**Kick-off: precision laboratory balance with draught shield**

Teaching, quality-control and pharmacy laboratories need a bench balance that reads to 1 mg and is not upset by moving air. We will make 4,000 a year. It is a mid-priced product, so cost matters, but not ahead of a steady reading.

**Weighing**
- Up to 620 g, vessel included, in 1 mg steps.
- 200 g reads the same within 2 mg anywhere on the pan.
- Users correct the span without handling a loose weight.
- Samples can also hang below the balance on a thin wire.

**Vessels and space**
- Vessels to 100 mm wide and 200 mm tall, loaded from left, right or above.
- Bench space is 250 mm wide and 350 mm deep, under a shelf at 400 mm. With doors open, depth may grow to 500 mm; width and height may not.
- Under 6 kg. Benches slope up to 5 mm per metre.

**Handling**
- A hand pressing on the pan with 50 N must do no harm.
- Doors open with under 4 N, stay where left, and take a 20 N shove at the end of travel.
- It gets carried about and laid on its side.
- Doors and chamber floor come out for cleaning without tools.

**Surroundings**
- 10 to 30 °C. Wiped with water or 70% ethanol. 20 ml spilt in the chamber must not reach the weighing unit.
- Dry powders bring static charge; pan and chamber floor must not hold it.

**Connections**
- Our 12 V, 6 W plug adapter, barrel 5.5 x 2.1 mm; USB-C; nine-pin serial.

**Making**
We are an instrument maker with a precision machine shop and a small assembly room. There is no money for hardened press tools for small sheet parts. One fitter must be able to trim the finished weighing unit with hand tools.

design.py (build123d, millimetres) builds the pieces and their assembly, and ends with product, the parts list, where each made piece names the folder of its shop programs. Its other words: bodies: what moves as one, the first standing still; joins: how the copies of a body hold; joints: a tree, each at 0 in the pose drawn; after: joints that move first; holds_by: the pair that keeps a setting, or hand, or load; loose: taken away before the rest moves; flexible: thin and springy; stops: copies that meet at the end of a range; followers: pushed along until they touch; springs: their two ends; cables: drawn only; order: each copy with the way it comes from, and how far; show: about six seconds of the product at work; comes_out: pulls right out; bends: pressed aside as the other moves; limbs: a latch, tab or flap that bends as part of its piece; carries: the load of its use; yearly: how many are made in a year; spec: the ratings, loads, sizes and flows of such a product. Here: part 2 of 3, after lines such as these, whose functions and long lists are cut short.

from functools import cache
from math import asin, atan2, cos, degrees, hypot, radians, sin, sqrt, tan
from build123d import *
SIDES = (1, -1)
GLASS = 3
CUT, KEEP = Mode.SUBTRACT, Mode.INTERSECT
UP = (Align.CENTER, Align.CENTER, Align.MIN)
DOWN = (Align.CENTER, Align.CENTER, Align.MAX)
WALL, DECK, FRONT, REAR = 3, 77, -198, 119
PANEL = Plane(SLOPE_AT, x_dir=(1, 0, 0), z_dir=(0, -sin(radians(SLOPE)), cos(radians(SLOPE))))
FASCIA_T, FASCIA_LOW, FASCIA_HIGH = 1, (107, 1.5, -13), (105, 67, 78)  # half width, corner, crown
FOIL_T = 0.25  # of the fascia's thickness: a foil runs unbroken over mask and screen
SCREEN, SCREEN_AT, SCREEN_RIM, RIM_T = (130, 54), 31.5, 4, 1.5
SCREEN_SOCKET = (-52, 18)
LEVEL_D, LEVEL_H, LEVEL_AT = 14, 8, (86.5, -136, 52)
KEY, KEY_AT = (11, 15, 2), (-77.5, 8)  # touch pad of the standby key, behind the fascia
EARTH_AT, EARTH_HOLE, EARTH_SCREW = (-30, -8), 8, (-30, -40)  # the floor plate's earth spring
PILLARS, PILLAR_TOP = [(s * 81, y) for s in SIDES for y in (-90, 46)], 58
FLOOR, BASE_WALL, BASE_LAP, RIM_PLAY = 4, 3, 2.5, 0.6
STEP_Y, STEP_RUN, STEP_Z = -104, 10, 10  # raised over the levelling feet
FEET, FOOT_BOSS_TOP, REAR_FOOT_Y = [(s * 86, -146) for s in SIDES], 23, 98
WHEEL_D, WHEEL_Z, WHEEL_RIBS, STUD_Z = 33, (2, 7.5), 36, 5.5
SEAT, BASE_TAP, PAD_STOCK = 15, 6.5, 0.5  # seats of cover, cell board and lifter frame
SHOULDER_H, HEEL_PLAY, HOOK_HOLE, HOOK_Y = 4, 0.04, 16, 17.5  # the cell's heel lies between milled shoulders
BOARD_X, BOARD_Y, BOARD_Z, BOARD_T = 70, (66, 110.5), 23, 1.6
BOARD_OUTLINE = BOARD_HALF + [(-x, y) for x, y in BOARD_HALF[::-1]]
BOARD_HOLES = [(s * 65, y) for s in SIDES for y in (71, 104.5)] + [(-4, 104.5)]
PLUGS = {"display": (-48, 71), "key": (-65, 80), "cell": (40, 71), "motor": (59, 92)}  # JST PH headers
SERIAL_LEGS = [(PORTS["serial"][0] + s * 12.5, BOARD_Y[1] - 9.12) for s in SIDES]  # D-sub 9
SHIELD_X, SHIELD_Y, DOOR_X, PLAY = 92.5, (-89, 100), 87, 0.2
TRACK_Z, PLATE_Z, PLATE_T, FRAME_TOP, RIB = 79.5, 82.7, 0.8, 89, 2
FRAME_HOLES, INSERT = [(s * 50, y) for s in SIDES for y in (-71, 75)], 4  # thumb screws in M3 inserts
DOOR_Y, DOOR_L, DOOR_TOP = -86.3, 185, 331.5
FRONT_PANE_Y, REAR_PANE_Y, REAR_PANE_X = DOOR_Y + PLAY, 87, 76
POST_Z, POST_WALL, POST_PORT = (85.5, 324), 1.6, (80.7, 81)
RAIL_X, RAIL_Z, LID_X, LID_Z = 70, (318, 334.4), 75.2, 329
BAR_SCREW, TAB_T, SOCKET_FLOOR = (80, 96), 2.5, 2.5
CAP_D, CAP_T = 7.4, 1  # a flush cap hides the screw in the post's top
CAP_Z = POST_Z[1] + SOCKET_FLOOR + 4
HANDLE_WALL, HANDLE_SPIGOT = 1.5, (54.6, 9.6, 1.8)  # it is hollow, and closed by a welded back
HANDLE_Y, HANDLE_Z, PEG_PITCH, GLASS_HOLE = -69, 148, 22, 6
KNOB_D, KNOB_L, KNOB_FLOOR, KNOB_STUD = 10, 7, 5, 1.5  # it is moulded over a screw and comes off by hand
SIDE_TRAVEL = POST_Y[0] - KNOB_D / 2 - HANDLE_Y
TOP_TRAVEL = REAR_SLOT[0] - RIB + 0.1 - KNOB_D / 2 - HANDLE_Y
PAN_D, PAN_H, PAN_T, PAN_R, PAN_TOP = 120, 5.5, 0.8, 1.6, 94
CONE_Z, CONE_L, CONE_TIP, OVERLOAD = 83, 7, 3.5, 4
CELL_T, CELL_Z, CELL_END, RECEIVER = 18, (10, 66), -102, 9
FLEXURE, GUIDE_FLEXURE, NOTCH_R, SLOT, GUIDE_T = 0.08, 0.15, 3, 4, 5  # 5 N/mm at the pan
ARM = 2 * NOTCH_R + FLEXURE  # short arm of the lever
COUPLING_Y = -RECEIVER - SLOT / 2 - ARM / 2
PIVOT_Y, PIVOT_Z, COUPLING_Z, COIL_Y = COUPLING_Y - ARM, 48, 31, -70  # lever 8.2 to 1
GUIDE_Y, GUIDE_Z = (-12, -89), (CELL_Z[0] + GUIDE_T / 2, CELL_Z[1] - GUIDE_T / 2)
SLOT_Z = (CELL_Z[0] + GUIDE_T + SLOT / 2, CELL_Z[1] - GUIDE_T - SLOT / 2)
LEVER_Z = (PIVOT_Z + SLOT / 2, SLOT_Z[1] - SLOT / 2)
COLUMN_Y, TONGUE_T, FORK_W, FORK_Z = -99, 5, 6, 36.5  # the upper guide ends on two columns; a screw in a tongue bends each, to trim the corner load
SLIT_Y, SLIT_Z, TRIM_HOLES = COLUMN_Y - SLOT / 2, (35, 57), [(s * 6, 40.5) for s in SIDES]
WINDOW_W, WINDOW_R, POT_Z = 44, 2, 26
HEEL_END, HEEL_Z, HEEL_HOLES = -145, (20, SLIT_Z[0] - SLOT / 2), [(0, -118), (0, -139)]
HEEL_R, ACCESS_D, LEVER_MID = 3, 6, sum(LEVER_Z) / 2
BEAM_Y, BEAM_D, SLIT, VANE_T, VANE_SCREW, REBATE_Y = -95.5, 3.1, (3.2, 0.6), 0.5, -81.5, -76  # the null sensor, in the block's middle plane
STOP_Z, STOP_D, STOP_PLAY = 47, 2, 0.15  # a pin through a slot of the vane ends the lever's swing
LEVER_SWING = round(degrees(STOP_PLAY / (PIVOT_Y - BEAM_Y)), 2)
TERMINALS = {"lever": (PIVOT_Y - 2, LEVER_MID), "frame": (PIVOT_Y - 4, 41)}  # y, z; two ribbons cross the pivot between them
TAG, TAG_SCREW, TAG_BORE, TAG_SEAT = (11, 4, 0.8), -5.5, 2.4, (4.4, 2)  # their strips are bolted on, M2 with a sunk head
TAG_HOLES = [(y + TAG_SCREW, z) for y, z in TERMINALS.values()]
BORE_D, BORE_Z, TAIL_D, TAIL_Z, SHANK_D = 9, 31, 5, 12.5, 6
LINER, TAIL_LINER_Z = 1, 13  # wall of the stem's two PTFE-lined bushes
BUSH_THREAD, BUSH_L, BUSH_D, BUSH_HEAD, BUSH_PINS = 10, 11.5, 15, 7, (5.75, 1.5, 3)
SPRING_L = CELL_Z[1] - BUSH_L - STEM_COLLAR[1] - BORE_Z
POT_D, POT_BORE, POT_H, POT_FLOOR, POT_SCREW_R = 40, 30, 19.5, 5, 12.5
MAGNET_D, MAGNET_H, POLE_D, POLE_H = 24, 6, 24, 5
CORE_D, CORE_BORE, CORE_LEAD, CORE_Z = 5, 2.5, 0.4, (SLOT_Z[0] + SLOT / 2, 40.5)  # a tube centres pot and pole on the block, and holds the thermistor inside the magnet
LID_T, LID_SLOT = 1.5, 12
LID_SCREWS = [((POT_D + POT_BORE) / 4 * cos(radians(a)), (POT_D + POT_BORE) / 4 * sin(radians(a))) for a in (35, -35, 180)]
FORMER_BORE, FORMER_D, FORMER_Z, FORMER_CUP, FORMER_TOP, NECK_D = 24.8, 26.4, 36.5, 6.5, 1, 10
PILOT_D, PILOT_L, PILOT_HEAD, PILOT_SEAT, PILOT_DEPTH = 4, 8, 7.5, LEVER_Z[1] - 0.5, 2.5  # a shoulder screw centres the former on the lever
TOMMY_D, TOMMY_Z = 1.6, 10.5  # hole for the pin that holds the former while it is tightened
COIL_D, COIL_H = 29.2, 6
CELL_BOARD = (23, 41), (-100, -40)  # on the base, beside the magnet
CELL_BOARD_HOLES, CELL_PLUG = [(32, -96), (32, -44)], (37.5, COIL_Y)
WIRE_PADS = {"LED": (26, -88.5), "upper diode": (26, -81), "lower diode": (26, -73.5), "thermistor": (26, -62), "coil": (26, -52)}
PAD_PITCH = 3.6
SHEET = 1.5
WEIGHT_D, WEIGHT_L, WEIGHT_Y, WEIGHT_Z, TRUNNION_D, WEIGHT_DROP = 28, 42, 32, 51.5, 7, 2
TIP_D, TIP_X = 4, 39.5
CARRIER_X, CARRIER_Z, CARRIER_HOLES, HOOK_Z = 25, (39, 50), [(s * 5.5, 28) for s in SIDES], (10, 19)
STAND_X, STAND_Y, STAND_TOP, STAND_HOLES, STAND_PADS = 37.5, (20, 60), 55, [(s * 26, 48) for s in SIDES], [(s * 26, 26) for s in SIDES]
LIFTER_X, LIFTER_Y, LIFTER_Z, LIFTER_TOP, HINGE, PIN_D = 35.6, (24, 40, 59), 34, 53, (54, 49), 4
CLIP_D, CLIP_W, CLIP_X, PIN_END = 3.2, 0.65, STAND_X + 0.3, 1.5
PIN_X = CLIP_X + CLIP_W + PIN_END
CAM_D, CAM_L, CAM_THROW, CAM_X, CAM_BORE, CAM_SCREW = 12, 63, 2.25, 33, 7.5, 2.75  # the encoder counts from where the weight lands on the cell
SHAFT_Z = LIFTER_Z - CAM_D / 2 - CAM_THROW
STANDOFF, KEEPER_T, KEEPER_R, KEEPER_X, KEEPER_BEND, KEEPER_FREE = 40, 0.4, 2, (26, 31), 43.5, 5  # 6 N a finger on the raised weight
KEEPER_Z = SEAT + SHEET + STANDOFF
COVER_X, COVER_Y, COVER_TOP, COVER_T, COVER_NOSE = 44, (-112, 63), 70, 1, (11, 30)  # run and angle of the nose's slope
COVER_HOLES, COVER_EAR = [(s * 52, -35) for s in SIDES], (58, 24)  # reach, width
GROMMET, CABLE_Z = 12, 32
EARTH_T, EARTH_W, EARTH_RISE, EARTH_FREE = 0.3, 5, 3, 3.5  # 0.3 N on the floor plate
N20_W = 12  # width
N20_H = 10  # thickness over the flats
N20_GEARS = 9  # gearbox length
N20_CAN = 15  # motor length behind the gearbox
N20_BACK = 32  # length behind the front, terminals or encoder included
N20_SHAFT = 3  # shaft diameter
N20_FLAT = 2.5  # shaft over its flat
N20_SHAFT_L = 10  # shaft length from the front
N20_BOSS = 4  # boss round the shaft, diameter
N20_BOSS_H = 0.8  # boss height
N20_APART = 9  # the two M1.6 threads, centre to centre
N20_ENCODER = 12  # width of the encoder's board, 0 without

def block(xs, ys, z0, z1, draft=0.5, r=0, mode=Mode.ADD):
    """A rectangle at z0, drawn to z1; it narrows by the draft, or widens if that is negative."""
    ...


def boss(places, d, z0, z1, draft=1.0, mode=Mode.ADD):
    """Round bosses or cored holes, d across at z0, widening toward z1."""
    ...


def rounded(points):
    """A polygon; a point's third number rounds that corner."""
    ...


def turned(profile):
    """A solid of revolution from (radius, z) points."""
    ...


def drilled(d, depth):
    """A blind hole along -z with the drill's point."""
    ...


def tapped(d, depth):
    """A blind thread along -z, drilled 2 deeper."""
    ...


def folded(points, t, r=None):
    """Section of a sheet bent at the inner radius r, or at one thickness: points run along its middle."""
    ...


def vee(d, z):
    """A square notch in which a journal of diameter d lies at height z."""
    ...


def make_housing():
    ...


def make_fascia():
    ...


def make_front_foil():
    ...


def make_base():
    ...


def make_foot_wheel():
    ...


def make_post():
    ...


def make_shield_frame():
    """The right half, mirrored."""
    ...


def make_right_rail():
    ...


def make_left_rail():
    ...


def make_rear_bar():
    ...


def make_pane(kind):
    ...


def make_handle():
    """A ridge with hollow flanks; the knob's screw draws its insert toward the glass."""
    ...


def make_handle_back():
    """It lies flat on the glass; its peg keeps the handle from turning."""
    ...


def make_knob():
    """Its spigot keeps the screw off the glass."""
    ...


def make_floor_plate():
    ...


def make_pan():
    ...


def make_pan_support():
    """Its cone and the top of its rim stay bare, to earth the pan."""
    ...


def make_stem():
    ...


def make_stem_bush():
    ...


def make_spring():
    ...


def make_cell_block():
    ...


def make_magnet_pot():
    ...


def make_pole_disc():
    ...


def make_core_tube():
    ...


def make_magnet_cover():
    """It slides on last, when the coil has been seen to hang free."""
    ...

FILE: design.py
def make_coil_former():
    roof, top, pilot = FORMER_CUP + FORMER_TOP, LEVER_Z[0] - FORMER_Z, PILOT_D / 2
    with BuildPart() as former:
        add(turned([(FORMER_BORE / 2, 0), (FORMER_D / 2, 0), (FORMER_D / 2, roof), (NECK_D / 2, roof), (NECK_D / 2, top),
                    (pilot, top), (pilot, top - PILOT_DEPTH), (1.5, top - PILOT_DEPTH), (1.5, FORMER_CUP), (FORMER_BORE / 2, FORMER_CUP)]))
        with Locations(Location((NECK_D / 2, 0, TOMMY_Z), (0, 90, 0))):
            add(drilled(TOMMY_D, 2), mode=CUT)
    return former.part


def make_vane():
    """Slit and stop slot are cut together, so the null lies midway between the stops. Its origin is on the beam."""
    arm, screw, stop = REBATE_Y - 1 - BEAM_Y, VANE_SCREW - BEAM_Y, STOP_Z - LEVER_MID
    with BuildPart() as vane:
        with BuildSketch():
            add(rounded([(-3, stop - 2.5), (3, stop - 2.5), (3, -3.3, 1), (arm, -3.3), (arm, 3.3), (-3, 3.3)]))
            Rectangle(*SLIT, mode=CUT)
            with Locations((0, stop)):
                Rectangle(SLIT[0], STOP_D + 2 * STOP_PLAY, mode=CUT)
            with Locations((screw, 0)):
                Circle(1.65, mode=CUT)
        extrude(amount=VANE_T)
    return vane.part


def make_cell_board():
    with BuildPart() as board:
        block(*CELL_BOARD, 0, BOARD_T, 0)
        boss(CELL_BOARD_HOLES, 3.2, 0, BOARD_T, 0, CUT)
    return board.part


def make_main_board():
    with BuildPart() as board:
        with BuildSketch():
            Polygon(*BOARD_OUTLINE, align=None)
        extrude(amount=BOARD_T)
        boss(BOARD_HOLES + SERIAL_LEGS, 3.2, 0, BOARD_T, 0, CUT)
    return board.part


def make_cell_cover():
    t, (front, rear), (reach, ear), (run, slope) = COVER_T, COVER_Y, COVER_EAR, COVER_NOSE
    x, top, foot, brow = COVER_X - t / 2, COVER_TOP - t / 2, SEAT + t / 2, front + run
    knee = top - (run - t / 2) * tan(radians(slope))
    with BuildPart() as cover:
        with BuildSketch(Plane.XZ.offset(-front - t)):
            add(folded([(-reach, foot), (-x, foot), (-x, top), (x, top), (x, foot), (reach, foot)], t))
        extrude(amount=front - rear + 4 * t)
        block((-reach, reach), (front, brow + 2 * t), knee - 2 * t, COVER_TOP, 0, mode=CUT)
        for s in SIDES:  # only an ear is left of each flange
            for ys in ((front, COVER_HOLES[0][1] - ear / 2), (COVER_HOLES[0][1] + ear / 2, rear)):
                block((s * (COVER_X - 2), s * (reach + 1)), ys, SEAT - 1, SEAT + 2 * t + 0.5, 0, mode=CUT)
        with BuildSketch(Plane.YZ):
            add(folded([(front + t / 2, SEAT), (front + t / 2, knee), (brow, top), (rear - t / 2, top), (rear - t / 2, SEAT)], t))
        extrude(amount=COVER_X - 3 * t, both=True)
        boss([(0, 0)], BUSH_D + 4, COVER_TOP - t, COVER_TOP, 0, CUT)
        boss([EARTH_SCREW], 2.3, COVER_TOP - t, COVER_TOP, 0, CUT)
        boss(COVER_HOLES, 3.4, SEAT, SEAT + t, 0, CUT)
        block((-CELL_T / 2 - 1.5, CELL_T / 2 + 1.5), (front - 1, front + 2), SEAT, HEEL_Z[1] + 1.5, 0, mode=CUT)
        with Locations(*[(x, front, z) for x, z in TRIM_HOLES]):
            Cylinder(1.5, 4 * t, rotation=(90, 0, 0), mode=CUT)  # for the key of the corner-load screws
        block((COVER_X - 2, COVER_X + 1), (WEIGHT_Y - 8, WEIGHT_Y + 8), SEAT, SHAFT_Z + 7, 0, mode=CUT)
        block((COVER_X - 2, COVER_X + 1), (COIL_Y - 2, COIL_Y + 2), SEAT, CABLE_Z, 0, mode=CUT)  # it passes over the cell's cable
        with Locations((COVER_X, COIL_Y, CABLE_Z)):
            Cylinder(GROMMET / 2, 4 * t, rotation=(0, 90, 0), mode=CUT)
    return cover.part


def make_earth_spring():
    """From the cell cover to the floor plate; its origin is at its screw."""
    t, reach = EARTH_T, EARTH_AT[1] - EARTH_SCREW[1]
    knee = t / 2 + (reach - 6) * tan(radians(EARTH_RISE))
    with BuildPart() as leaf:
        with BuildSketch(Plane.YZ):
            add(folded([(-4, t / 2), (6, t / 2), (reach, knee), (reach, PLATE_Z - COVER_TOP)], t, 2 * t))
        extrude(amount=EARTH_W / 2, both=True)
        block((-4, 4), (-4, 4), 0, t, 0, 1)
        boss([(0, 0)], 3.2, 0, t, 0, CUT)
    return leaf.part


# ---------------------------------------------------------------- built-in weight
def make_carrier():
    x, y, (low, high), eye = CARRIER_X - SHEET / 2, RECEIVER + SHEET / 2, CARRIER_Z, sum(HOOK_Z) / 2
    with BuildPart() as carrier:
        with BuildSketch(Plane.XY.offset(low)):
            add(folded([(-x, WEIGHT_Y + 9), (-x, y), (x, y), (x, WEIGHT_Y + 9)], SHEET))
        extrude(amount=high - low)
        extrude(vee(TRUNNION_D, WEIGHT_Z - WEIGHT_DROP), CARRIER_X, both=True, mode=CUT)
        with BuildSketch(Plane.XZ.offset(-RECEIVER)):  # tail
            Polygon((-9, low), (-9, HOOK_Z[1]), (-4, HOOK_Z[1]), (-4, HOOK_Z[1] + 3), (9, HOOK_Z[1] + 3), (9, low), align=None)
            with Locations(*CARRIER_HOLES):
                Circle(1.7, mode=CUT)
        extrude(amount=-SHEET)
        with BuildSketch(Plane.XY.offset(HOOK_Z[0])):  # the hook for weighing below stands off the block, over the base's hole
            add(folded([(-9, y), (0, y), (0, HOOK_Y + 4.5)], SHEET))
        extrude(amount=HOOK_Z[1] - HOOK_Z[0])
        with BuildSketch(Plane.YZ):
            with Locations((HOOK_Y, eye)):
                Circle(2)
                Rectangle(8, 1.6, 35, (Align.MIN, Align.CENTER))
        extrude(amount=SHEET, both=True, mode=CUT)
    return carrier.part


def weight_profile():
    """One pair of cones centres it in the carrier, the other in the lifter."""
    r, pin, half, tip = WEIGHT_D / 2, TRUNNION_D / 2, WEIGHT_L / 2, TIP_D / 2
    carrier, lifter = CARRIER_X - SHEET - 0.2, LIFTER_X - SHEET - 0.2
    end = [(r, half - 1), (r - 1, half), (pin + carrier - half, half), (pin, carrier), (pin, lifter - pin + tip), (tip, lifter), (tip, TIP_X - 0.4), (tip - 0.4, TIP_X), (0, TIP_X)]
    return [(a, -z) for a, z in end[::-1]] + end


def make_weight():
    return turned(weight_profile())


def channel(half, ys, z0, z1):
    x = half - SHEET / 2
    section = Plane.XZ.offset(-ys[0]) * folded([(-x, z1), (-x, z0 + SHEET / 2), (x, z0 + SHEET / 2), (x, z1)], SHEET)
    extrude(section, ys[1] - ys[0], dir=(0, 1, 0))


def make_lifter_frame():
    with BuildPart() as stand:
        channel(STAND_X, STAND_Y, SEAT, STAND_TOP)
        boss(STAND_HOLES, 3.4, SEAT, SEAT + SHEET, 0, CUT)
        boss([(0, HOOK_Y)], HOOK_HOLE, SEAT, SEAT + SHEET, 0, CUT)
        with BuildSketch(Plane.YZ):
            with Locations((WEIGHT_Y, STAND_TOP)):
                SlotCenterToCenter(2 * (STAND_TOP - WEIGHT_Z + WEIGHT_DROP), TIP_D + 3, 90)  # the weight's tips never touch it
            with Locations(HINGE):
                Circle(PIN_D / 2 + 0.1)
            with Locations((WEIGHT_Y, SHAFT_Z)):
                Circle(N20_BOSS / 2 + 0.1)  # the motor's boss, and the cam's journal opposite
        extrude(amount=STAND_X, both=True, mode=CUT)
        with BuildSketch(Plane.YZ):  # screws of the N20 motor
            with Locations((WEIGHT_Y, SHAFT_Z)):
                with GridLocations(N20_APART, 0, 2, 1):
                    Circle(0.9)
        extrude(amount=STAND_X, mode=CUT)
    return stand.part


def make_lifter():
    front, floor, rear = LIFTER_Y
    with BuildPart() as lifter:
        channel(LIFTER_X, (front, rear), LIFTER_Z, LIFTER_TOP)
        block((-LIFTER_X, LIFTER_X), (floor, rear), LIFTER_Z, HINGE[1] - 5, 0, mode=CUT)
        extrude(vee(TIP_D, WEIGHT_Z), LIFTER_X, both=True, mode=CUT)
        with BuildSketch(Plane.YZ):
            with Locations(HINGE):
                Circle(PIN_D / 2 + 0.1)
        extrude(amount=LIFTER_X, both=True, mode=CUT)
    return lifter.part


def make_keeper():
    """Its two fingers clamp the raised weight in the lifter's notches, and let go after half of its drop."""
    t, (inner, outer), row = KEEPER_T, KEEPER_X, STAND_HOLES[0][1]
    back, up = KEEPER_BEND - WEIGHT_Y, KEEPER_Z + t / 2 - WEIGHT_Z
    slope = atan2(up, back) - asin((TRUNNION_D + t) / 2 / hypot(back, up))
    with BuildPart() as keeper:
        with BuildSketch(Plane.YZ):
            add(folded([(row + 7, t / 2), (KEEPER_BEND, t / 2), (WEIGHT_Y - 2.5, t / 2 - (back + 2.5) * tan(slope))], t, KEEPER_R))
        extrude(amount=outer, both=True)
        block((-inner, inner), (0, row - 3.5), -5, 1, 0, 0.5, CUT)
        block((-inner + 4, inner - 4), (0, row), -5, 1, 0, 1, CUT)
        boss(STAND_HOLES, 3.2, 0, t, 0, CUT)
    return keeper.part


def make_lifter_pin():
    r, groove = PIN_D / 2, CLIP_D / 2
    end = [(r, CLIP_X), (groove, CLIP_X), (groove, CLIP_X + CLIP_W), (r, CLIP_X + CLIP_W), (r, PIN_X), (0, PIN_X)]
    return turned([(a, -z) for a, z in end[::-1]] + end)


def make_cam():
    """A roller under the whole lifter. Its set screw bears on the flat of the N20 motor's 3 mm shaft; its far end runs on a shoulder screw."""
    with BuildPart() as cam:
        boss([(0, CAM_THROW)], CAM_D, 0, CAM_L, 0)
        boss([(0, 0)], N20_SHAFT, CAM_L - CAM_BORE, CAM_L, 0, CUT)
        with Locations(Rot(180, 0, 0)):
            add(tapped(3, 8), mode=CUT)
        with Locations(Location((0, 0, CAM_L - CAM_SCREW), (-90, 0, 0))):
            Cylinder(1.5, CAM_D, align=UP, mode=CUT)
    return cam.part


# ---------------------------------------------------------------- bought parts
def make_screw(d, length):
    """ISO 4762."""
    head, key = {1.6: (3, 1.5), 2: (3.8, 1.5), 3: (5.5, 2.5), 4: (7, 3)}[d]
    with BuildPart() as screw:
        Cylinder(d / 2, length, align=DOWN)
        Cylinder(head / 2, d, align=UP)
        with BuildSketch(Plane.XY.offset(d)):
            RegularPolygon(key / 2, 6, major_radius=False)
        extrude(amount=-0.55 * d, mode=CUT)
    return screw.part


def make_tapping_screw(d, length):
    r, h = 0.95 * d, 0.83 * d
    with BuildPart() as screw:
        add(turned([(0, -length), (0.3, -length), (d / 2, 0.8 * d - length), (d / 2, 0), (r, 0), (r, 0.55 * h), (0.65 * r, h), (0, h)]))
        with Locations(Pos(0, 0, h), Pos(0, 0, h) * Rot(0, 0, 90)):
            Box(d, 0.7, h / 2, align=DOWN, mode=CUT)
    return screw.part


def make_bolt(d, length):
    """ISO 4017."""
    flats, head = {3: (5.5, 2), 6: (10, 4)}[d]
    with BuildPart() as screw:
        Cylinder(d / 2, length, align=DOWN)
        with BuildSketch():
            RegularPolygon(flats / 2, 6, major_radius=False)
        extrude(amount=head)
    return screw.part


def make_nut(d):
    """ISO 4032."""
    with BuildPart() as nut:
        with BuildSketch():
            RegularPolygon({2: 4, 3: 5.5}[d] / 2, 6, major_radius=False)
            Circle(d / 2, mode=CUT)
        extrude(amount=0.8 * d)
    return nut.part


def make_shoulder_screw():
    """From the face of its head."""
    r, end = PILOT_D / 2 - 0.01, -PILOT_L
    with BuildPart() as screw:
        add(turned([(0, end - 7), (1.5, end - 7), (1.5, end - 1.5), (1.1, end - 1.5), (1.1, end), (r, end), (r, 0), (3.5, 0), (3.5, 3), (0, 3)]))
        with BuildSketch(Plane.XY.offset(3)):
            RegularPolygon(1, 6, major_radius=False)
        extrude(amount=-2, mode=CUT)
    return screw.part


def make_screw_cap():
    with BuildPart() as cap:
        Cylinder(CAP_D / 2, CAP_T, align=UP)
        with BuildSketch():
            RegularPolygon(1.54, 6, major_radius=False)  # tight in the 3 mm socket of ISO 4762 M4
        extrude(amount=-2)
    return cap.part


def make_thumb_screw():
    return turned([(0, -6), (1.5, -6), (1.5, 0), (6, 0), (6, 2.5), (0, 2.5)])


def make_standoff():
    with BuildPart() as standoff:
        with BuildSketch():
            RegularPolygon(2.75, 6, major_radius=False, rotation=30)
        extrude(amount=STANDOFF)
        Cylinder(1.5, 6, align=DOWN)
        boss([(0, 0)], 3, STANDOFF - 7, STANDOFF, 0, CUT)
    return standoff.part


def make_set_screw(length):
    """ISO 4026 M3."""
    return turned([(0, -length), (1.15, -length), (1.5, 0.4 - length), (1.5, 0), (0.8, 0), (0.8, -2), (0, -2)])


def make_clip():
    with BuildPart() as clip:
        with BuildSketch():
            Circle(3.5)
            Circle(CLIP_D / 2, mode=CUT)
            Polygon((0, 0), (4, -3), (4, 3), align=None, mode=CUT)
        extrude(amount=0.6)
    return clip.part


def make_display():
    width, length = SCREEN
    with BuildPart() as display:
        block((0.2 - width / 2, width / 2 - 0.2), (0.2 - length / 2, length / 2 - 0.2), -FASCIA_T, -FOIL_T, 0, 1)
        with Locations((0, 0, -FASCIA_T)):
            Box(width + 2 * SCREEN_RIM, length + 2 * SCREEN_RIM, RIM_T, align=DOWN)
            Box(width - 2, length - 2, 7, align=DOWN)
        with Locations((*SCREEN_SOCKET, -FASCIA_T - 7)):
            Box(14, 6, 4, align=DOWN)  # socket
    return display.part


def make_level():
    r = LEVEL_D / 2
    return turned([(0, 0), (r, 0), (r, LEVEL_H), (r - 1.2, LEVEL_H), (r - 1.2, LEVEL_H - 0.5), (2.6, LEVEL_H - 0.1), (2.4, LEVEL_H - 0.3), (2.2, LEVEL_H - 0.1), (0, LEVEL_H)])


def make_terminal():
    """Its origin lies between the two solder pads."""
    with BuildPart() as strip:
        with Locations((3 - TAG[0] / 2, 0)):
            Box(*TAG, align=UP)
        boss([(TAG_SCREW, 0)], 2.2, 0, TAG[2], 0, CUT)
    return strip.part


def make_led():
    return turned([(0, 0), (1.9, 0), (1.9, 1), (1.5, 1), (1.5, 5.1, 1.4), (0, 5.1)])


def make_n20_motor():
    end = -N20_GEARS - N20_CAN
    top = Align.CENTER, Align.CENTER, Align.MAX
    with BuildPart() as motor:
        Box(N20_W, N20_H, 1.5, align=top)  # front plate
        with Locations((0, 0, -N20_GEARS + 1)):
            Box(N20_W, N20_H, 1, align=top)
        with Locations((N20_W / 2 - 1.1, 1.1 - N20_H / 2, -0.5), (1.1 - N20_W / 2, N20_H / 2 - 1.1, -0.5)):
            Cylinder(1, N20_GEARS - 1, align=top)  # posts between the plates
        with Locations((-1.8, -1.8, 0.8 - N20_GEARS)):
            Cylinder(2.9, 3.2, align=(Align.CENTER, Align.CENTER, Align.MIN))  # a middle gear
        Cylinder(N20_BOSS / 2, N20_BOSS_H, align=(Align.CENTER, Align.CENTER, Align.MIN))
        Cylinder(N20_SHAFT / 2 + 0.03, 4, mode=Mode.SUBTRACT)
        with Locations((-N20_APART / 2, 0, 0), (N20_APART / 2, 0, 0)):
            Cylinder(0.8, 4, mode=Mode.SUBTRACT)
        with BuildSketch(Plane.XY.offset(-N20_GEARS)):
            Circle(N20_W / 2)
            Rectangle(N20_W + 1, N20_H, mode=Mode.INTERSECT)
        extrude(amount=-N20_CAN)
        with Locations((0, 0, end)):
            Cylinder(2.5, 1, align=top)  # rear bearing
        with Locations((-4, 0, end), (4, 0, end)):
            Box(0.4, 1.8, 3, align=top)  # terminals
        if N20_ENCODER:
            with Locations((0, 0, end - 2)):
                Box(N20_ENCODER, N20_H, 1, align=top)
                Cylinder(0.5, 4, align=top)
            with Locations((0, 0, -N20_BACK)):
                Cylinder(3.8, 3, align=(Align.CENTER, Align.CENTER, Align.MIN))  # magnet on the motor's rear shaft
    return motor.part


def make_n20_shaft():
    with BuildPart() as shaft:
        with Locations((0, 0, -4.5)):
            Cylinder(N20_SHAFT / 2, N20_SHAFT_L + 4.5, align=(Align.CENTER, Align.CENTER, Align.MIN))
        with Locations((0, N20_FLAT - N20_SHAFT / 2, N20_BOSS_H + 0.2)):
            Box(N20_SHAFT, N20_SHAFT, N20_SHAFT_L, align=(Align.CENTER, Align.MIN, Align.MIN), mode=Mode.SUBTRACT)
        with BuildSketch(Plane.XY.offset(-4.5)):
            Circle(3.3)
            with PolarLocations(3.5, 22):
                Rectangle(0.9, 0.5)  # teeth of the last gear
        extrude(amount=2.8)
    return shaft.part


def make_ring(bore, d, height):
    return turned([(bore / 2, 0), (d / 2, 0), (d / 2, height), (bore / 2, height)])


def make_hook_plug():
    r = HOOK_HOLE / 2
    return turned([(0, -1.2), (r + 2.5, -1.2), (r + 2.5, 0), (r, 0), (r, BASE_WALL), (r + 1, BASE_WALL), (r, BASE_WALL + 1.5), (r - 2, BASE_WALL + 1.5), (r - 2, 0.5), (0, 0.5)])


def make_grommet():
    r = GROMMET / 2
    return turned([(3, -1.2), (r + 2, -1.2), (r + 2, 0), (r, 0), (r, COVER_T), (r + 2, COVER_T), (r + 2, COVER_T + 1.2), (3, COVER_T + 1.2)])


def make_pad(d, height):
    return turned([(0, 0), (d / 2, 0), (d / 2 - height / 4, -height), (0, -height)])


if __name__ == "__main__":
    FLIP, TO_X, TO_Y, ON_SIDE = Rot(180, 0, 0), Rot(0, 90, 0), Rot(-90, 0, 0), Plane.YZ.location
    m3x6, m3x8, m3x10, m4x12 = make_screw(3, 6), make_screw(3, 8), make_screw(3, 10), make_screw(4, 12)
    wheel, stud, post, door, handle, knob, clip = make_foot_wheel(), make_bolt(6, 20), make_post(), make_pane("side"), make_handle(), make_knob(), make_clip()
    knob_screw, frame_screw, housing_screw, thumb_screw = make_bolt(3, 10), make_tapping_screw(2.9, 9.5), make_tapping_screw(3.5, 16), make_thumb_screw()
    cell_screw, motor_screw, trim_screw, standoff = make_screw(4, 20), make_screw(1.6, 3), make_set_screw(8), make_standoff()
    insert, terminal, terminal_screw, terminal_nut = make_ring(3, INSERT, -4), make_terminal(), make_screw(2, 20), make_nut(2)
    handle_back, screw_cap = make_handle_back(), make_screw_cap()
    grips = [Plane((s * (DOOR_X + GLASS), HANDLE_Y, HANDLE_Z), x_dir=(0, 0, 1), z_dir=(s, 0, 0)).location for s in SIDES] + [Pos(0, HANDLE_Y, LID_Z + GLASS) * Rot(0, 0, 180)]
    motor = Plane((STAND_X, WEIGHT_Y, SHAFT_Z), x_dir=(0, -1, 0), z_dir=(-1, 0, 0)).location
    pot, cam = Pos(0, COIL_Y, POT_Z), Pos(CAM_X - CAM_L, WEIGHT_Y, SHAFT_Z) * ON_SIDE
    assembly = Compound(children=[
        Location() * make_base(),  # Base-1
        Location() * make_housing(),  # Housing-1
        PANEL.location * Pos(0, 0, -FASCIA_T) * make_fascia(),  # Fascia-1
        PANEL.location * Pos(0, 0, -FOIL_T) * make_front_foil(),  # Front foil-1
        PANEL.location * Pos(0, SCREEN_AT) * make_display(),  # Display-1
        PANEL.location * Pos(*KEY_AT, -FASCIA_T) * Box(*KEY, align=DOWN),  # Standby key-1
        Pos(LEVEL_AT) * make_level(),  # Bubble level-1
        *[Pos(x, y, PILLAR_TOP - 3) * FLIP * housing_screw for x, y in PILLARS],  # Housing screw
        *[Pos(x, y) * wheel for x, y in FEET],  # Foot wheel
        *[Pos(x, y, STUD_Z) * FLIP * stud for x, y in FEET],  # Foot screw
        Pos(0, REAR_FOOT_Y, FLOOR) * make_pad(12, FLOOR),  # Rear foot-1
        Pos(0, HOOK_Y, FLOOR) * make_hook_plug(),  # Hook plug-1
        Location() * make_shield_frame(),  # Shield frame-1
        *[Pos(x, y, DECK) * insert for x, y in FRAME_HOLES],  # Insert
        *[Pos(x, y, TRACK_Z) * thumb_screw for x, y in FRAME_HOLES],  # Thumb screw
        *[Pos(0, 0, sum(POST_Z) / 2) * Rot(0, turn, 0) * post for turn in (0, 180)],  # Post
        *[Pos(s * POST_PORT[0], POST_PORT[1], POST_Z[0] - SOCKET_FLOOR) * FLIP * m4x12 for s in SIDES],  # Post screw
        *[Pos(s * POST_PORT[0], POST_PORT[1], POST_Z[1] + SOCKET_FLOOR) * m4x12 for s in SIDES],  # Post screw
        *[Pos(s * POST_PORT[0], POST_PORT[1], CAP_Z) * screw_cap for s in SIDES],  # Screw cap
        Location() * make_right_rail(),  # Right rail-1
        Location() * make_left_rail(),  # Left rail-1
        Location() * make_rear_bar(),  # Rear bar-1
        *[Pos(s * BAR_SCREW[0], BAR_SCREW[1], RAIL_Z[0]) * FLIP * frame_screw for s in SIDES],  # Frame screw
        Plane.XZ.offset(-FRONT_PANE_Y - GLASS).location * make_pane("front"),  # Front pane-1
        Plane.XZ.offset(-REAR_PANE_Y - GLASS).location * make_pane("rear"),  # Rear pane-1
        *[Plane.YZ.offset(x).location * door for x in (DOOR_X, -DOOR_X - GLASS)],  # Side door
        Pos(0, 0, LID_Z) * make_pane("top"),  # Top door-1
        *[grip * handle for grip in grips],  # Handle
        *[grip * handle_back for grip in grips],  # Handle back
        *[grip * Pos(0, 0, HANDLE_SPIGOT[2]) * FLIP * insert for grip in grips],  # Insert

        *[grip * Pos(0, 0, -GLASS) * FLIP * knob for grip in grips],  # Knob
        *[grip * Pos(0, 0, -GLASS - KNOB_STUD) * FLIP * knob_screw for grip in grips],  # Knob screw
        Pos(0, 0, PLATE_Z) * make_floor_plate(),  # Floor plate-1
        Pos(0, 0, PAN_TOP) * make_pan(),  # Pan-1
        Pos(0, 0, CONE_Z) * make_pan_support(),  # Pan support-1
        Pos(0, 0, TAIL_Z) * make_stem(),  # Stem-1
        Pos(0, 0, CELL_Z[1]) * make_stem_bush(),  # Stem bush-1
        Pos(0, 0, CELL_Z[1] + BUSH_HEAD - SHANK_D) * make_ring(SHANK_D, SHANK_D + 2 * LINER, SHANK_D),  # Upper liner-1
        Pos(0, 0, TAIL_LINER_Z) * make_ring(TAIL_D, TAIL_D + 2 * LINER, TAIL_D),  # Lower liner-1
        Pos(0, 0, BORE_Z) * make_spring(),  # Overload spring-1
        Location() * make_cell_block(),  # Cell block-1
        *[Pos(x, y, HEEL_Z[1]) * cell_screw for x, y in HEEL_HOLES],  # Cell screw
        *[Pos(x, COLUMN_Y - 8, z) * Rot(90, 0, 0) * trim_screw for x, z in TRIM_HOLES],  # Corner-load screw
        pot * make_magnet_pot(),  # Magnet pot-1
        pot * Pos(0, 0, POT_FLOOR) * make_ring(CORE_D + 0.2, MAGNET_D, MAGNET_H),  # Magnet-1
        pot * Pos(0, 0, POT_FLOOR + MAGNET_H) * make_pole_disc(),  # Pole disc-1
        Pos(0, COIL_Y, CORE_Z[0]) * make_core_tube(),  # Core tube-1
        pot * Pos(0, 0, POT_FLOOR + MAGNET_H / 2) * Cylinder(CORE_BORE / 2 - 0.05, 4),  # Thermistor-1
        pot * Pos(0, 0, POT_H) * make_magnet_cover(),  # Magnet cover-1
        *[pot * Pos(x, y, POT_H + LID_T) * m3x8 for x, y in LID_SCREWS],  # Magnet screw
        *[Pos(0, COIL_Y + s * POT_SCREW_R, SLOT_Z[0] + SLOT / 2) * FLIP * m3x10 for s in SIDES],  # Pot screw
        Pos(0, COIL_Y, FORMER_Z) * make_coil_former(),  # Coil former-1
        Pos(0, COIL_Y, FORMER_Z) * make_ring(FORMER_D + 0.06, COIL_D, COIL_H),  # Coil-1
        Pos(0, COIL_Y, PILOT_SEAT) * make_shoulder_screw(),  # Coil screw-1
        *[Pos(CELL_T / 2, y, z) * ON_SIDE * terminal for y, z in TERMINALS.values()],  # Terminal
        *[Pos(TAG_SEAT[1] - CELL_T / 2, y, z) * TO_X * FLIP * terminal_screw for y, z in TAG_HOLES],  # Terminal screw
        *[Pos(CELL_T / 2 + TAG[2], y, z) * ON_SIDE * terminal_nut for y, z in TAG_HOLES],  # Terminal nut
        Pos(-VANE_T / 2, BEAM_Y, LEVER_MID) * ON_SIDE * make_vane(),  # Vane-1
        Pos(VANE_T / 2, VANE_SCREW, LEVER_MID) * TO_X * make_screw(3, 12),  # Vane screw-1
        Pos(-CELL_T / 2 - 2.4, VANE_SCREW, LEVER_MID) * TO_X * make_nut(3),  # Vane nut-1
        Pos(CELL_T / 2 - 10, BEAM_Y, STOP_Z) * TO_X * Cylinder(STOP_D / 2, 10, align=UP),  # Stop pin-1
        Pos(-CELL_T / 2 - 1, BEAM_Y, LEVER_MID) * TO_X * make_led(),  # Infrared LED-1
        Pos(FORK_W / 2, BEAM_Y, LEVER_MID) * ON_SIDE * Box(4, 4.9, 1.8, align=DOWN),
        Location() * make_carrier(),  # Carrier-1
        *[Pos(x, RECEIVER + SHEET, z) * TO_Y * m3x6 for x, z in CARRIER_HOLES],  # Short screw
        Pos(0, WEIGHT_Y, WEIGHT_Z) * TO_X * make_weight(),  # Weight-1
        Location() * make_lifter_frame(),  # Lifter frame-1
        *[Pos(x, y, SEAT + SHEET) * standoff for x, y in STAND_HOLES],  # Standoff
        Pos(0, 0, KEEPER_Z) * make_keeper(),  # Keeper spring-1
        *[Pos(x, y, KEEPER_Z + KEEPER_T) * m3x6 for x, y in STAND_HOLES],  # Short screw
        Location() * make_lifter(),  # Lifter-1
        Pos(0, *HINGE) * TO_X * make_lifter_pin(),  # Lifter pin-1
        *[Pos(s * (CLIP_X + CLIP_W / 2) - 0.3, *HINGE) * TO_X * clip for s in SIDES],  # Clip
        motor * make_n20_motor(),  # Gear motor-1
        motor * make_n20_shaft(),  # Motor shaft-1
        *[motor * Pos(s * N20_APART / 2, 0, SHEET) * motor_screw for s in SIDES],  # Motor screw
        cam * make_cam(),  # Cam-1
        cam * Pos(0, N20_FLAT - N20_SHAFT / 2 + 5, CAM_L - CAM_SCREW) * TO_Y * make_set_screw(5),  # Cam screw-1
        cam * Pos(0, 0, -PILOT_L) * FLIP * make_shoulder_screw(),  # Cam journal-1
        Location() * make_cell_cover(),  # Cell cover-1
        Pos(COVER_X - COVER_T, COIL_Y, CABLE_Z) * TO_X * make_grommet(),  # Grommet-1
        Pos(0, WEIGHT_Y, COVER_TOP - COVER_T) * make_pad(8, 3),  # Weight bumper-1
        Pos(*EARTH_SCREW, COVER_TOP) * make_earth_spring(),  # Earth spring-1
        Pos(*EARTH_SCREW, COVER_TOP + EARTH_T) * frame_screw,  # Frame screw-3
        *[Pos(x, y, SEAT + COVER_T) * m3x6 for x, y in COVER_HOLES],  # Short screw
        Pos(0, 0, BOARD_Z) * make_main_board(),  # Main board-1
        *[Pos(x, y, BOARD_Z + BOARD_T) * m3x6 for x, y in BOARD_HOLES],  # Short screw
        Pos(0, 0, SEAT) * make_cell_board(),  # Cell board-1
        *[Pos(x, y, SEAT + BOARD_T) * m3x6 for x, y in CELL_BOARD_HOLES],  # Short screw
    ])


def made(folder, material, finish, *threads):
    return {"folder": folder, "material": material, "finish": finish, **({"threads": list(threads)} if threads else {})}


def bought(name, material, finish, grams, *threads):
    return {"bought": name, "material": material, "finish": finish, "grams": grams, **({"threads": list(threads)} if threads else {})}


def thread(male, d, pitch, start, end):
    return {"male": male, "d": d, "pitch": pitch, "from": start, "to": end}


def copies(name, *numbers):
    return [f"{name}-{n}" for n in numbers]


def put(names, way=(0, 0, 1), travel=80):
    return {"put": [names] if isinstance(names, str) else names, "from": way, "travel": travel}


def handle_steps(n, out):
    return [{"group": f"handle {n}", "steps": [put(f"Handle-{n}"), put(f"Insert-{n + 4}", -out, 10), put(f"Handle back-{n}", -out, 10)]}, put(f"@handle {n}", out, 20),
            {"group": f"knob {n}", "steps": [put(f"Knob screw-{n}"), put(f"Knob-{n}", -out, 10)]}, put(f"@knob {n}", -out, 20)]


def cable(d, finish, *way):
    return {"d": d, "finish": finish, "through": [["frame", at, heading] for at, heading in way]}


def header(name):
    """The last two points of a cable that ends on the main board."""
    return ((*PLUGS[name], BOARD_Z + 12), BELOW), ((*PLUGS[name], BOARD_Z + BOARD_T + 2), BELOW)


def coil_lead(s):
    """Glued up the former's neck and along the lever; from there a slack ribbon crosses the pivot."""
    side, pad, y, roof = CELL_T / 2 + 0.3, CELL_T / 2 + TAG[2], COIL_Y + 2 * s, FORMER_Z + FORMER_CUP + FORMER_TOP + 0.1
    (y0, z0), (y1, z1) = ((at + 1.5 * s, z) for at, z in TERMINALS.values())
    run = LEVER_Z[0] + 1 - 0.3 * s
    return [cable(0.2, "copper", ((COIL_D / 2 - 0.6, y, FORMER_Z + COIL_H), ABOVE), ((FORMER_D / 2 - 1, y, roof), LEFT), ((NECK_D / 2 + 1, y, roof), LEFT), ((NECK_D / 2 - 0.3, y, roof + 3), ABOVE),
                  ((NECK_D / 2 + 1, y, LEVER_Z[0] - 0.1), RIGHT), ((side, y + 2, run), BACK), ((side, y0 - 4, run), BACK), ((pad, y0, z0), ABOVE)),
            cable(0.1, "gold", ((pad, y0, z0 - 1), RIGHT), ((pad + 4, (y0 + y1) / 2, PIVOT_Z), BELOW), ((pad, y1, z1 + 1), LEFT))]


def leads(name, apart, *way):
    """Two wires, side by side, to their pads on the cell board; they are glued to the block's fixed part."""
    x, y = WIRE_PADS[name]
    return [cable(0.4, "grey plastic", *[((a, b + s * apart / 2, c), heading) for (a, b, c), heading in way],
                  *[((x, y + s * PAD_PITCH / 2, SEAT + BOARD_T + up), BELOW) for up in (3, 0)]) for s in SIDES]


def act(name, joint, travel, grip, at, by, curve):
    return {"act": name, "joint": joint, "from": 0, "to": travel, "grip": grip, "at": at, "hold": "Base-1", "by": by, "curve": curve, "source": "worked"}


def door_act(door, n, at, travel, track, newtons, at_end):
    """Glass on its track: it breaks away, runs, and rubs harder once its middle is past the track's end."""
    curve = [[0, 0], [1, 1.3 * newtons], [5, newtons], [DOOR_L / 2, newtons], [travel, at_end]]
    return act(f"slide {door} open", door, travel, f"Handle-{n}", at, [[DOORS[door], track], "its weight"], curve)


def lift_act(joint, grip, at, newtons):
    return act("lift", joint, 25, grip, at, ["its weight"], [[0, 0], [0.5, newtons], [25, newtons]])


WHITE, DARK = "#f0f0ee plastic", "#3a3b3d plastic"
ABOVE, BELOW, BACK, RIGHT, LEFT, NORMAL = (0, 0, 1), (0, 0, -1), (0, 1, 0), (1, 0, 0), (-1, 0, 0), tuple(PANEL.z_dir)
MOTOR = "micro metal gear motor N20, 6 V, 60 rpm, encoder"
DOORS = {"right door": "Side door-1", "left door": "Side door-2", "top door": "Top door-1"}
HANDLES, KNOB_TURNS = ("right handle", "left handle", "top handle"), 12
KNOBS = {"right knob": ((DOOR_X, HANDLE_Y, HANDLE_Z), LEFT), "left knob": ((-DOOR_X, HANDLE_Y, HANDLE_Z), RIGHT), "top knob": ((0, HANDLE_Y, LID_Z), BELOW)}
PILOT_THREAD = thread(True, 3, 0.5, [0, 0, -PILOT_L - 1.5], [0, 0, -PILOT_L - 7])
LINED = "mild steel strip with sintered bronze and PTFE lining"

product = {
    "name": "Precision balance 620 g with draft shield",
    "yearly": 4000,
    "pieces": {
        "Base": made("base", "aluminium A380", "#404143 paint"),
        "Housing": made("housing", "PBT-GF30", WHITE),
        "Fascia": made("fascia", "PC", "#08080a plastic"),
        "Front foil": made("front_foil", "PET", "#08080a clear"),
        "Foot wheel": made("foot_wheel", "PA6-GF30", DARK),
        "Shield frame": made("shield_frame", "PBT-GF30", WHITE),
        "Right rail": made("right_rail", "PBT-GF30", WHITE),
        "Left rail": made("left_rail", "PBT-GF30", WHITE),
        "Rear bar": made("rear_bar", "PBT-GF30", WHITE),
        "Post": made("post", "aluminium 6063-T6", "#8d8f91 anodised aluminium"),
        "Front pane": made("front_pane", "soda-lime glass", "clear"),
        "Rear pane": made("rear_pane", "soda-lime glass", "clear"),
        "Side door": made("side_door", "soda-lime glass", "clear"),
        "Top door": made("top_door", "soda-lime glass", "clear"),
        "Handle": made("handle", "PBT-GF30", WHITE),
        "Handle back": made("handle_back", "PBT-GF30", WHITE),  # welded in ultrasonically; its spigot is the shear joint
        "Knob": made("knob", "PBT-GF30", WHITE),
        "Floor plate": made("floor_plate", "stainless steel 304", "polished stainless steel"),
        "Pan": made("pan", "stainless steel 304", "polished stainless steel"),
        "Pan support": made("pan_support", "aluminium A380", "#38393b paint"),
        "Stem": made("stem", "stainless steel 303", "stainless steel"),
        "Stem bush": made("stem_bush", "brass C360", "brass", thread(True, BUSH_THREAD, 1, [0, 0, -BUSH_L], [0, 0, -1.5])),
        "Overload spring": made("overload_spring", "stainless steel 304", "stainless steel"),
        "Cell block": made("cell_block", "aluminium 7075-T6", "aluminium", thread(False, BUSH_THREAD, 1, [0, 0, CELL_Z[1]], [0, 0, CELL_Z[1] - BUSH_L - 2])),
        "Magnet pot": made("magnet_pot", "free-cutting steel 11SMnPb30", "nickel"),
        "Pole disc": made("pole_disc", "free-cutting steel 11SMnPb30", "nickel"),
        "Core tube": made("core_tube", "aluminium 6061-T6", "aluminium"),
        "Magnet cover": made("magnet_cover", "steel DC01", "nickel"),
        "Coil former": made("coil_former", "aluminium 6061-T6", "aluminium"),
        "Vane": made("vane", "aluminium 5052-H32", "black anodised aluminium"),
        "Carrier": made("carrier", "aluminium 5052-H32", "aluminium"),
        "Weight": made("weight", "stainless steel 316", "polished stainless steel"),
        "Lifter frame": made("lifter_frame", "stainless steel 304", "stainless steel"),
        "Lifter": made("lifter", "stainless steel 304", "stainless steel"),
        "Lifter pin": made("lifter_pin", "brass C360", "brass"),
        "Cam": made("cam", "brass C360", "brass", thread(False, 3, 0.5, [0, CAM_THROW + CAM_D / 2, CAM_L - CAM_SCREW], [0, N20_SHAFT / 2, CAM_L - CAM_SCREW])),
        "Keeper spring": {**made("keeper_spring", "stainless spring steel 301", "stainless steel"), "flexible": True},
        "Earth spring": {**made("earth_spring", "phosphor bronze", "bronze"), "flexible": True},
        "Cell cover": made("cell_cover", "galvanised steel DX51D", "zinc steel"),
        "Cell board": made("cell_board", "FR4", "green"),
        "Main board": made("main_board", "FR4", "green"),
        "Display": bought("backlit touch LCD module 130 x 54 with controller, SPI, 5 V 0.6 W", "glass", "#262628 plastic", 90),
        "Standby key": bought("capacitive touch key module 15 x 11, TTP223, 3.3 V", "FR4", "red", 0.6),
        "Bubble level": bought("circular bubble level 14 x 8", "glass", "#d6d8d4 plastic", 2),
        "Infrared LED": bought("infrared LED 3 mm, 880 nm, 1.3 V 20 mA", "PC", "clear", 0.1),
        "Photodiode": bought("dual-element photodiode S3096-02, 4.9 x 4 x 1.8, 5 V", "PC", "clear", 0.1),
        "Thermistor": bought("NTC bead thermistor 10k, 2.4 across, with leads", "epoxy", "black plastic", 0.1),
        "Terminal": bought("miniature solder tag strip, two pads and a fixing hole, 11 x 4", "FR4", "copper", 0.06),
        "Magnet": bought("samarium-cobalt ring magnet 24 x 5.2 x 6, 1.1 T", "steel", "nickel", 22),
        "Coil": bought("self-bonded voice coil, 650 turns of 0.09 copper, 150 ohm, 0.3 W", "copper", "copper", 4),  # wound to order
        "Gear motor": bought(MOTOR, "steel", "zinc steel", 10.5, *[thread(False, 1.6, 0.35, [s * N20_APART / 2, 0, 0], [s * N20_APART / 2, 0, -1.5]) for s in SIDES]),
        "Motor shaft": bought(MOTOR, "steel", "steel", 1.5),
        "Screw cap": bought("cover cap for a socket head screw M4, 7.4 x 1", "LDPE", WHITE, 0.06),
        "Hook plug": bought("blind grommet 16 for a 3 mm panel", "rubber EPDM", "black rubber", 1),
        "Grommet": bought("split cable grommet 12 for a 1 mm panel", "rubber EPDM", "black rubber", 0.5),
        "Upper liner": bought("wrapped composite bush 6 x 8 x 6", LINED, "tin-plated steel", 0.99),
        "Lower liner": bought("wrapped composite bush 5 x 7 x 5", LINED, "tin-plated steel", 0.7),
        "Coil screw": bought("shoulder screw 4 x 8, M3, stainless A4", "stainless steel 316", "stainless steel", 1.9, PILOT_THREAD),  # not magnetic
        "Cam journal": bought("shoulder screw 4 x 8, M3, 12.9", "steel", "blackened steel", 1.9, PILOT_THREAD),
        "Thumb screw": bought("knurled thumb screw M3 x 6, low, head 12 x 2.5", "stainless steel 303", "stainless steel", 2.4, thread(True, 3, 0.5, [0, 0, 0], [0, 0, -6])),
        "Standoff": bought("male-female hexagon standoff M3 x 40 + 6, 5.5 across flats, brass", "brass", "nickel", 8.9,
                           thread(True, 3, 0.5, [0, 0, 0], [0, 0, -6]), thread(False, 3, 0.5, [0, 0, STANDOFF], [0, 0, STANDOFF - 7])),
        "Insert": {"bought": "INSERT M3x4"},
        "Stop pin": {"bought": "ISO2338 2x10", "material": "stainless steel 316"},
        "Corner-load screw": {"bought": "ISO4026 M3x8"},  # set with thread lock
        "Weight bumper": {"bought": "FOOT 8x3"},
        "Rear foot": {"bought": "FOOT 12x4"},
        "Clip": {"bought": "DIN6799 3.2"},
        "Foot screw": {"bought": "ISO4017 M6x20"},
        "Housing screw": {"bought": "TAPPING 3.5x16"},
        "Frame screw": {"bought": "TAPPING 2.9x9.5"},
        "Knob screw": {"bought": "ISO4017 M3x10", "material": "stainless steel 304"},
        "Post screw": {"bought": "ISO4762 M4x12"},
        "Cell screw": {"bought": "ISO4762 M4x20"},
        "Vane screw": {"bought": "ISO4762 M3x12", "material": "stainless steel 316"},  # not magnetic
        "Terminal screw": {"bought": "ISO4762 M2x20", "material": "stainless steel 316"},
        "Terminal nut": {"bought": "ISO4032 M2", "material": "stainless steel 316"},
        "Vane nut": {"bought": "ISO4032 M3", "material": "stainless steel 316"},
        "Pot screw": {"bought": "ISO4762 M3x10"},
        "Cam screw": {"bought": "ISO4026 M3x5"},  # set with thread lock
        "Magnet screw": {"bought": "ISO4762 M3x8"},
        "Short screw": {"bought": "ISO4762 M3x6"},
        "Motor screw": {"bought": "ISO4762 M1.6x3"}},  # set with thread lock
    "bodies": {
        "frame": ["Base-1"],  # with the cell's receiver and the carrier, which hang on flexures and move 0.014 at most
        **{door: [pane] for door, pane in DOORS.items()},
        **{handle: [f"Handle-{n}", f"Handle back-{n}", f"Insert-{n + 4}"] for n, handle in enumerate(HANDLES, 1)},
        **{knob: [f"Knob-{n}", f"Knob screw-{n}"] for n, knob in enumerate(KNOBS, 1)},
        "right foot": ["Foot wheel-1", "Foot screw-1"], "left foot": ["Foot wheel-2", "Foot screw-2"],
        "stem": ["Stem-1"], "support": ["Pan support-1"], "pan": ["Pan-1"],
        "cam": ["Motor shaft-1", "Cam-1", "Cam screw-1", "Cam journal-1"], "lifter": ["Lifter-1"], "weight": ["Weight-1"]},
    "joins": [
        ["Fascia-1", "Housing-1", "glue"], ["Front foil-1", "Fascia-1", "glue"], ["Display-1", "Housing-1", "glue"], ["Bubble level-1", "Housing-1", "glue"], ["Standby key-1", "Fascia-1", "glue"],
        *[[insert, "Housing-1", "press"] for insert in copies("Insert", 1, 2, 3, 4)],
        *[join for n in (1, 2, 3) for join in ([f"Insert-{n + 4}", f"Handle-{n}", "press"], [f"Handle back-{n}", f"Handle-{n}", "weld"], [f"Knob-{n}", f"Knob screw-{n}", "overmould"])],
        ["Screw cap-1", "Post screw-3", "press"], ["Screw cap-2", "Post screw-4", "press"],
        ["Rear foot-1", "Base-1", "glue"], ["Hook plug-1", "Base-1", "snap"], ["Grommet-1", "Cell cover-1", "snap"], ["Floor plate-1", "Shield frame-1", "rests"],
        ["Foot wheel-1", "Foot screw-1", "overmould"], ["Foot wheel-2", "Foot screw-2", "overmould"],
        ["Magnet-1", "Magnet pot-1", "glue"], ["Pole disc-1", "Magnet-1", "glue"], ["Coil-1", "Coil former-1", "glue"],
        ["Thermistor-1", "Core tube-1", "glue"], ["Core tube-1", "Magnet pot-1", "glue"], ["Weight bumper-1", "Cell cover-1", "glue"],
        *[[copy, "Cell block-1", "glue"] for copy in ("Infrared LED-1", "Photodiode-1", "Stop pin-1")],
        ["Upper liner-1", "Stem bush-1", "press"], ["Lower liner-1", "Cell block-1", "press"]],
    "joints": [
        *[{"name": door, "type": "slide", "on": "frame", "moves": door, "at": at, "axis": [0, 1, 0], "range": [0, travel]} for door, at, travel in zip(
            DOORS, ([DOOR_X, 0, TRACK_Z], [-DOOR_X, 0, TRACK_Z], [0, 0, LID_Z]), (SIDE_TRAVEL, SIDE_TRAVEL, TOP_TRAVEL))],
        # The knob clamps its handle to the glass; once it is unscrewed, the handle's peg pulls out
        *[joint for door, handle, (knob, (at, axis)) in zip(DOORS, HANDLES, KNOBS.items()) for joint in (
            {"name": handle, "type": "slide", "on": door, "moves": handle, "at": at, "axis": tuple(-Vector(axis)), "range": [0, GLASS], "comes_out": True, "after": {knob: KNOB_TURNS * 360}},
            {"name": knob, "type": "screw", "on": handle, "moves": knob, "at": at, "axis": axis, "pitch": 0.5, "range": [0, KNOB_TURNS * 360], "comes_out": True})],
        *[{"name": foot, "type": "screw", "on": "frame", "moves": foot, "at": [x, y, STEP_Z], "axis": [0, 0, -1], "pitch": 1, "range": [(WHEEL_Z[1] - STEP_Z) * 360, 16 * 360], "comes_out": True}
          for foot, (x, y) in zip(("right foot", "left foot"), FEET)],
        {"name": "overload", "type": "slide", "on": "frame", "moves": "stem", "at": [0, 0, CELL_Z[1]], "axis": [0, 0, -1], "range": [0, OVERLOAD]},
        {"name": "support", "type": "slide", "on": "stem", "moves": "support", "at": [0, 0, CONE_Z], "axis": [0, 0, 1], "range": [0, 25], "loose": True, "after": {"top door": TOP_TRAVEL, "pan": 25}},
        {"name": "pan", "type": "slide", "on": "support", "moves": "pan", "at": [0, 0, PAN_TOP], "axis": [0, 0, 1], "range": [0, 25], "loose": True, "after": {"right door": SIDE_TRAVEL}},
        # The motor has no brake: the cam stops at its dead centres, and the gears' friction keeps it there
        {"name": "cam", "type": "hinge", "on": "frame", "moves": "cam", "at": [STAND_X, WEIGHT_Y, SHAFT_Z], "axis": [1, 0, 0], "holds_by": ["Gear motor-1", "Motor shaft-1"]},
        {"name": "lifter", "type": "hinge", "on": "frame", "moves": "lifter", "at": [0, *HINGE], "axis": [1, 0, 0], "range": [0, 11]},
        # The weight goes from the lifter's notches into the carrier's; its slight swing about the lifter's pin is left out
        {"name": "weight", "type": "slide", "on": "frame", "moves": "weight", "at": [0, WEIGHT_Y, WEIGHT_Z], "axis": [0, 0, -1], "range": [0, WEIGHT_DROP]}],
    "followers": [{"joint": "lifter", "between": ["Lifter-1", "Cam-1"], "toward": 1}, {"joint": "weight", "between": ["Weight-1", "Lifter-1"], "toward": 1}],
    "stops": [
        {"joint": "right door", "at": SIDE_TRAVEL, "between": ["Knob-1", "Post-1"]}, {"joint": "left door", "at": SIDE_TRAVEL, "between": ["Knob-2", "Post-2"]},
        {"joint": "top door", "at": TOP_TRAVEL, "between": ["Knob-3", "Rear bar-1"]},
        {"joint": "overload", "at": 0, "between": ["Stem-1", "Stem bush-1"]}, {"joint": "overload", "at": OVERLOAD, "between": ["Pan support-1", "Floor plate-1"]},
        {"joint": "weight", "at": WEIGHT_DROP, "between": ["Weight-1", "Carrier-1"]}],
    # The coil holds the lever at null; the stop pin ends its swing. Coupling and guides bend with it
    "limbs": [{"name": "lever", "of": "Cell block-1", "box": [[-CELL_T, GUIDE_Y[1], PIVOT_Z], [CELL_T, COUPLING_Y + ARM / 2, SLOT_Z[1]]], "at": [0, PIVOT_Y, PIVOT_Z], "axis": [1, 0, 0],
               "range": [-LEVER_SWING, LEVER_SWING], "with": ["Coil former-1", "Coil-1", "Coil screw-1", "Vane-1", "Vane screw-1", "Vane nut-1", "Terminal-1", "Terminal screw-1", "Terminal nut-1"]}],
    "bends": [["Keeper spring-1", "Weight-1"]],
    "springs": [{"copy": "Overload spring-1", "from": ["frame", [0, 0, BORE_Z]], "to": ["stem", [0, 0, BORE_Z + SPRING_L]]}],
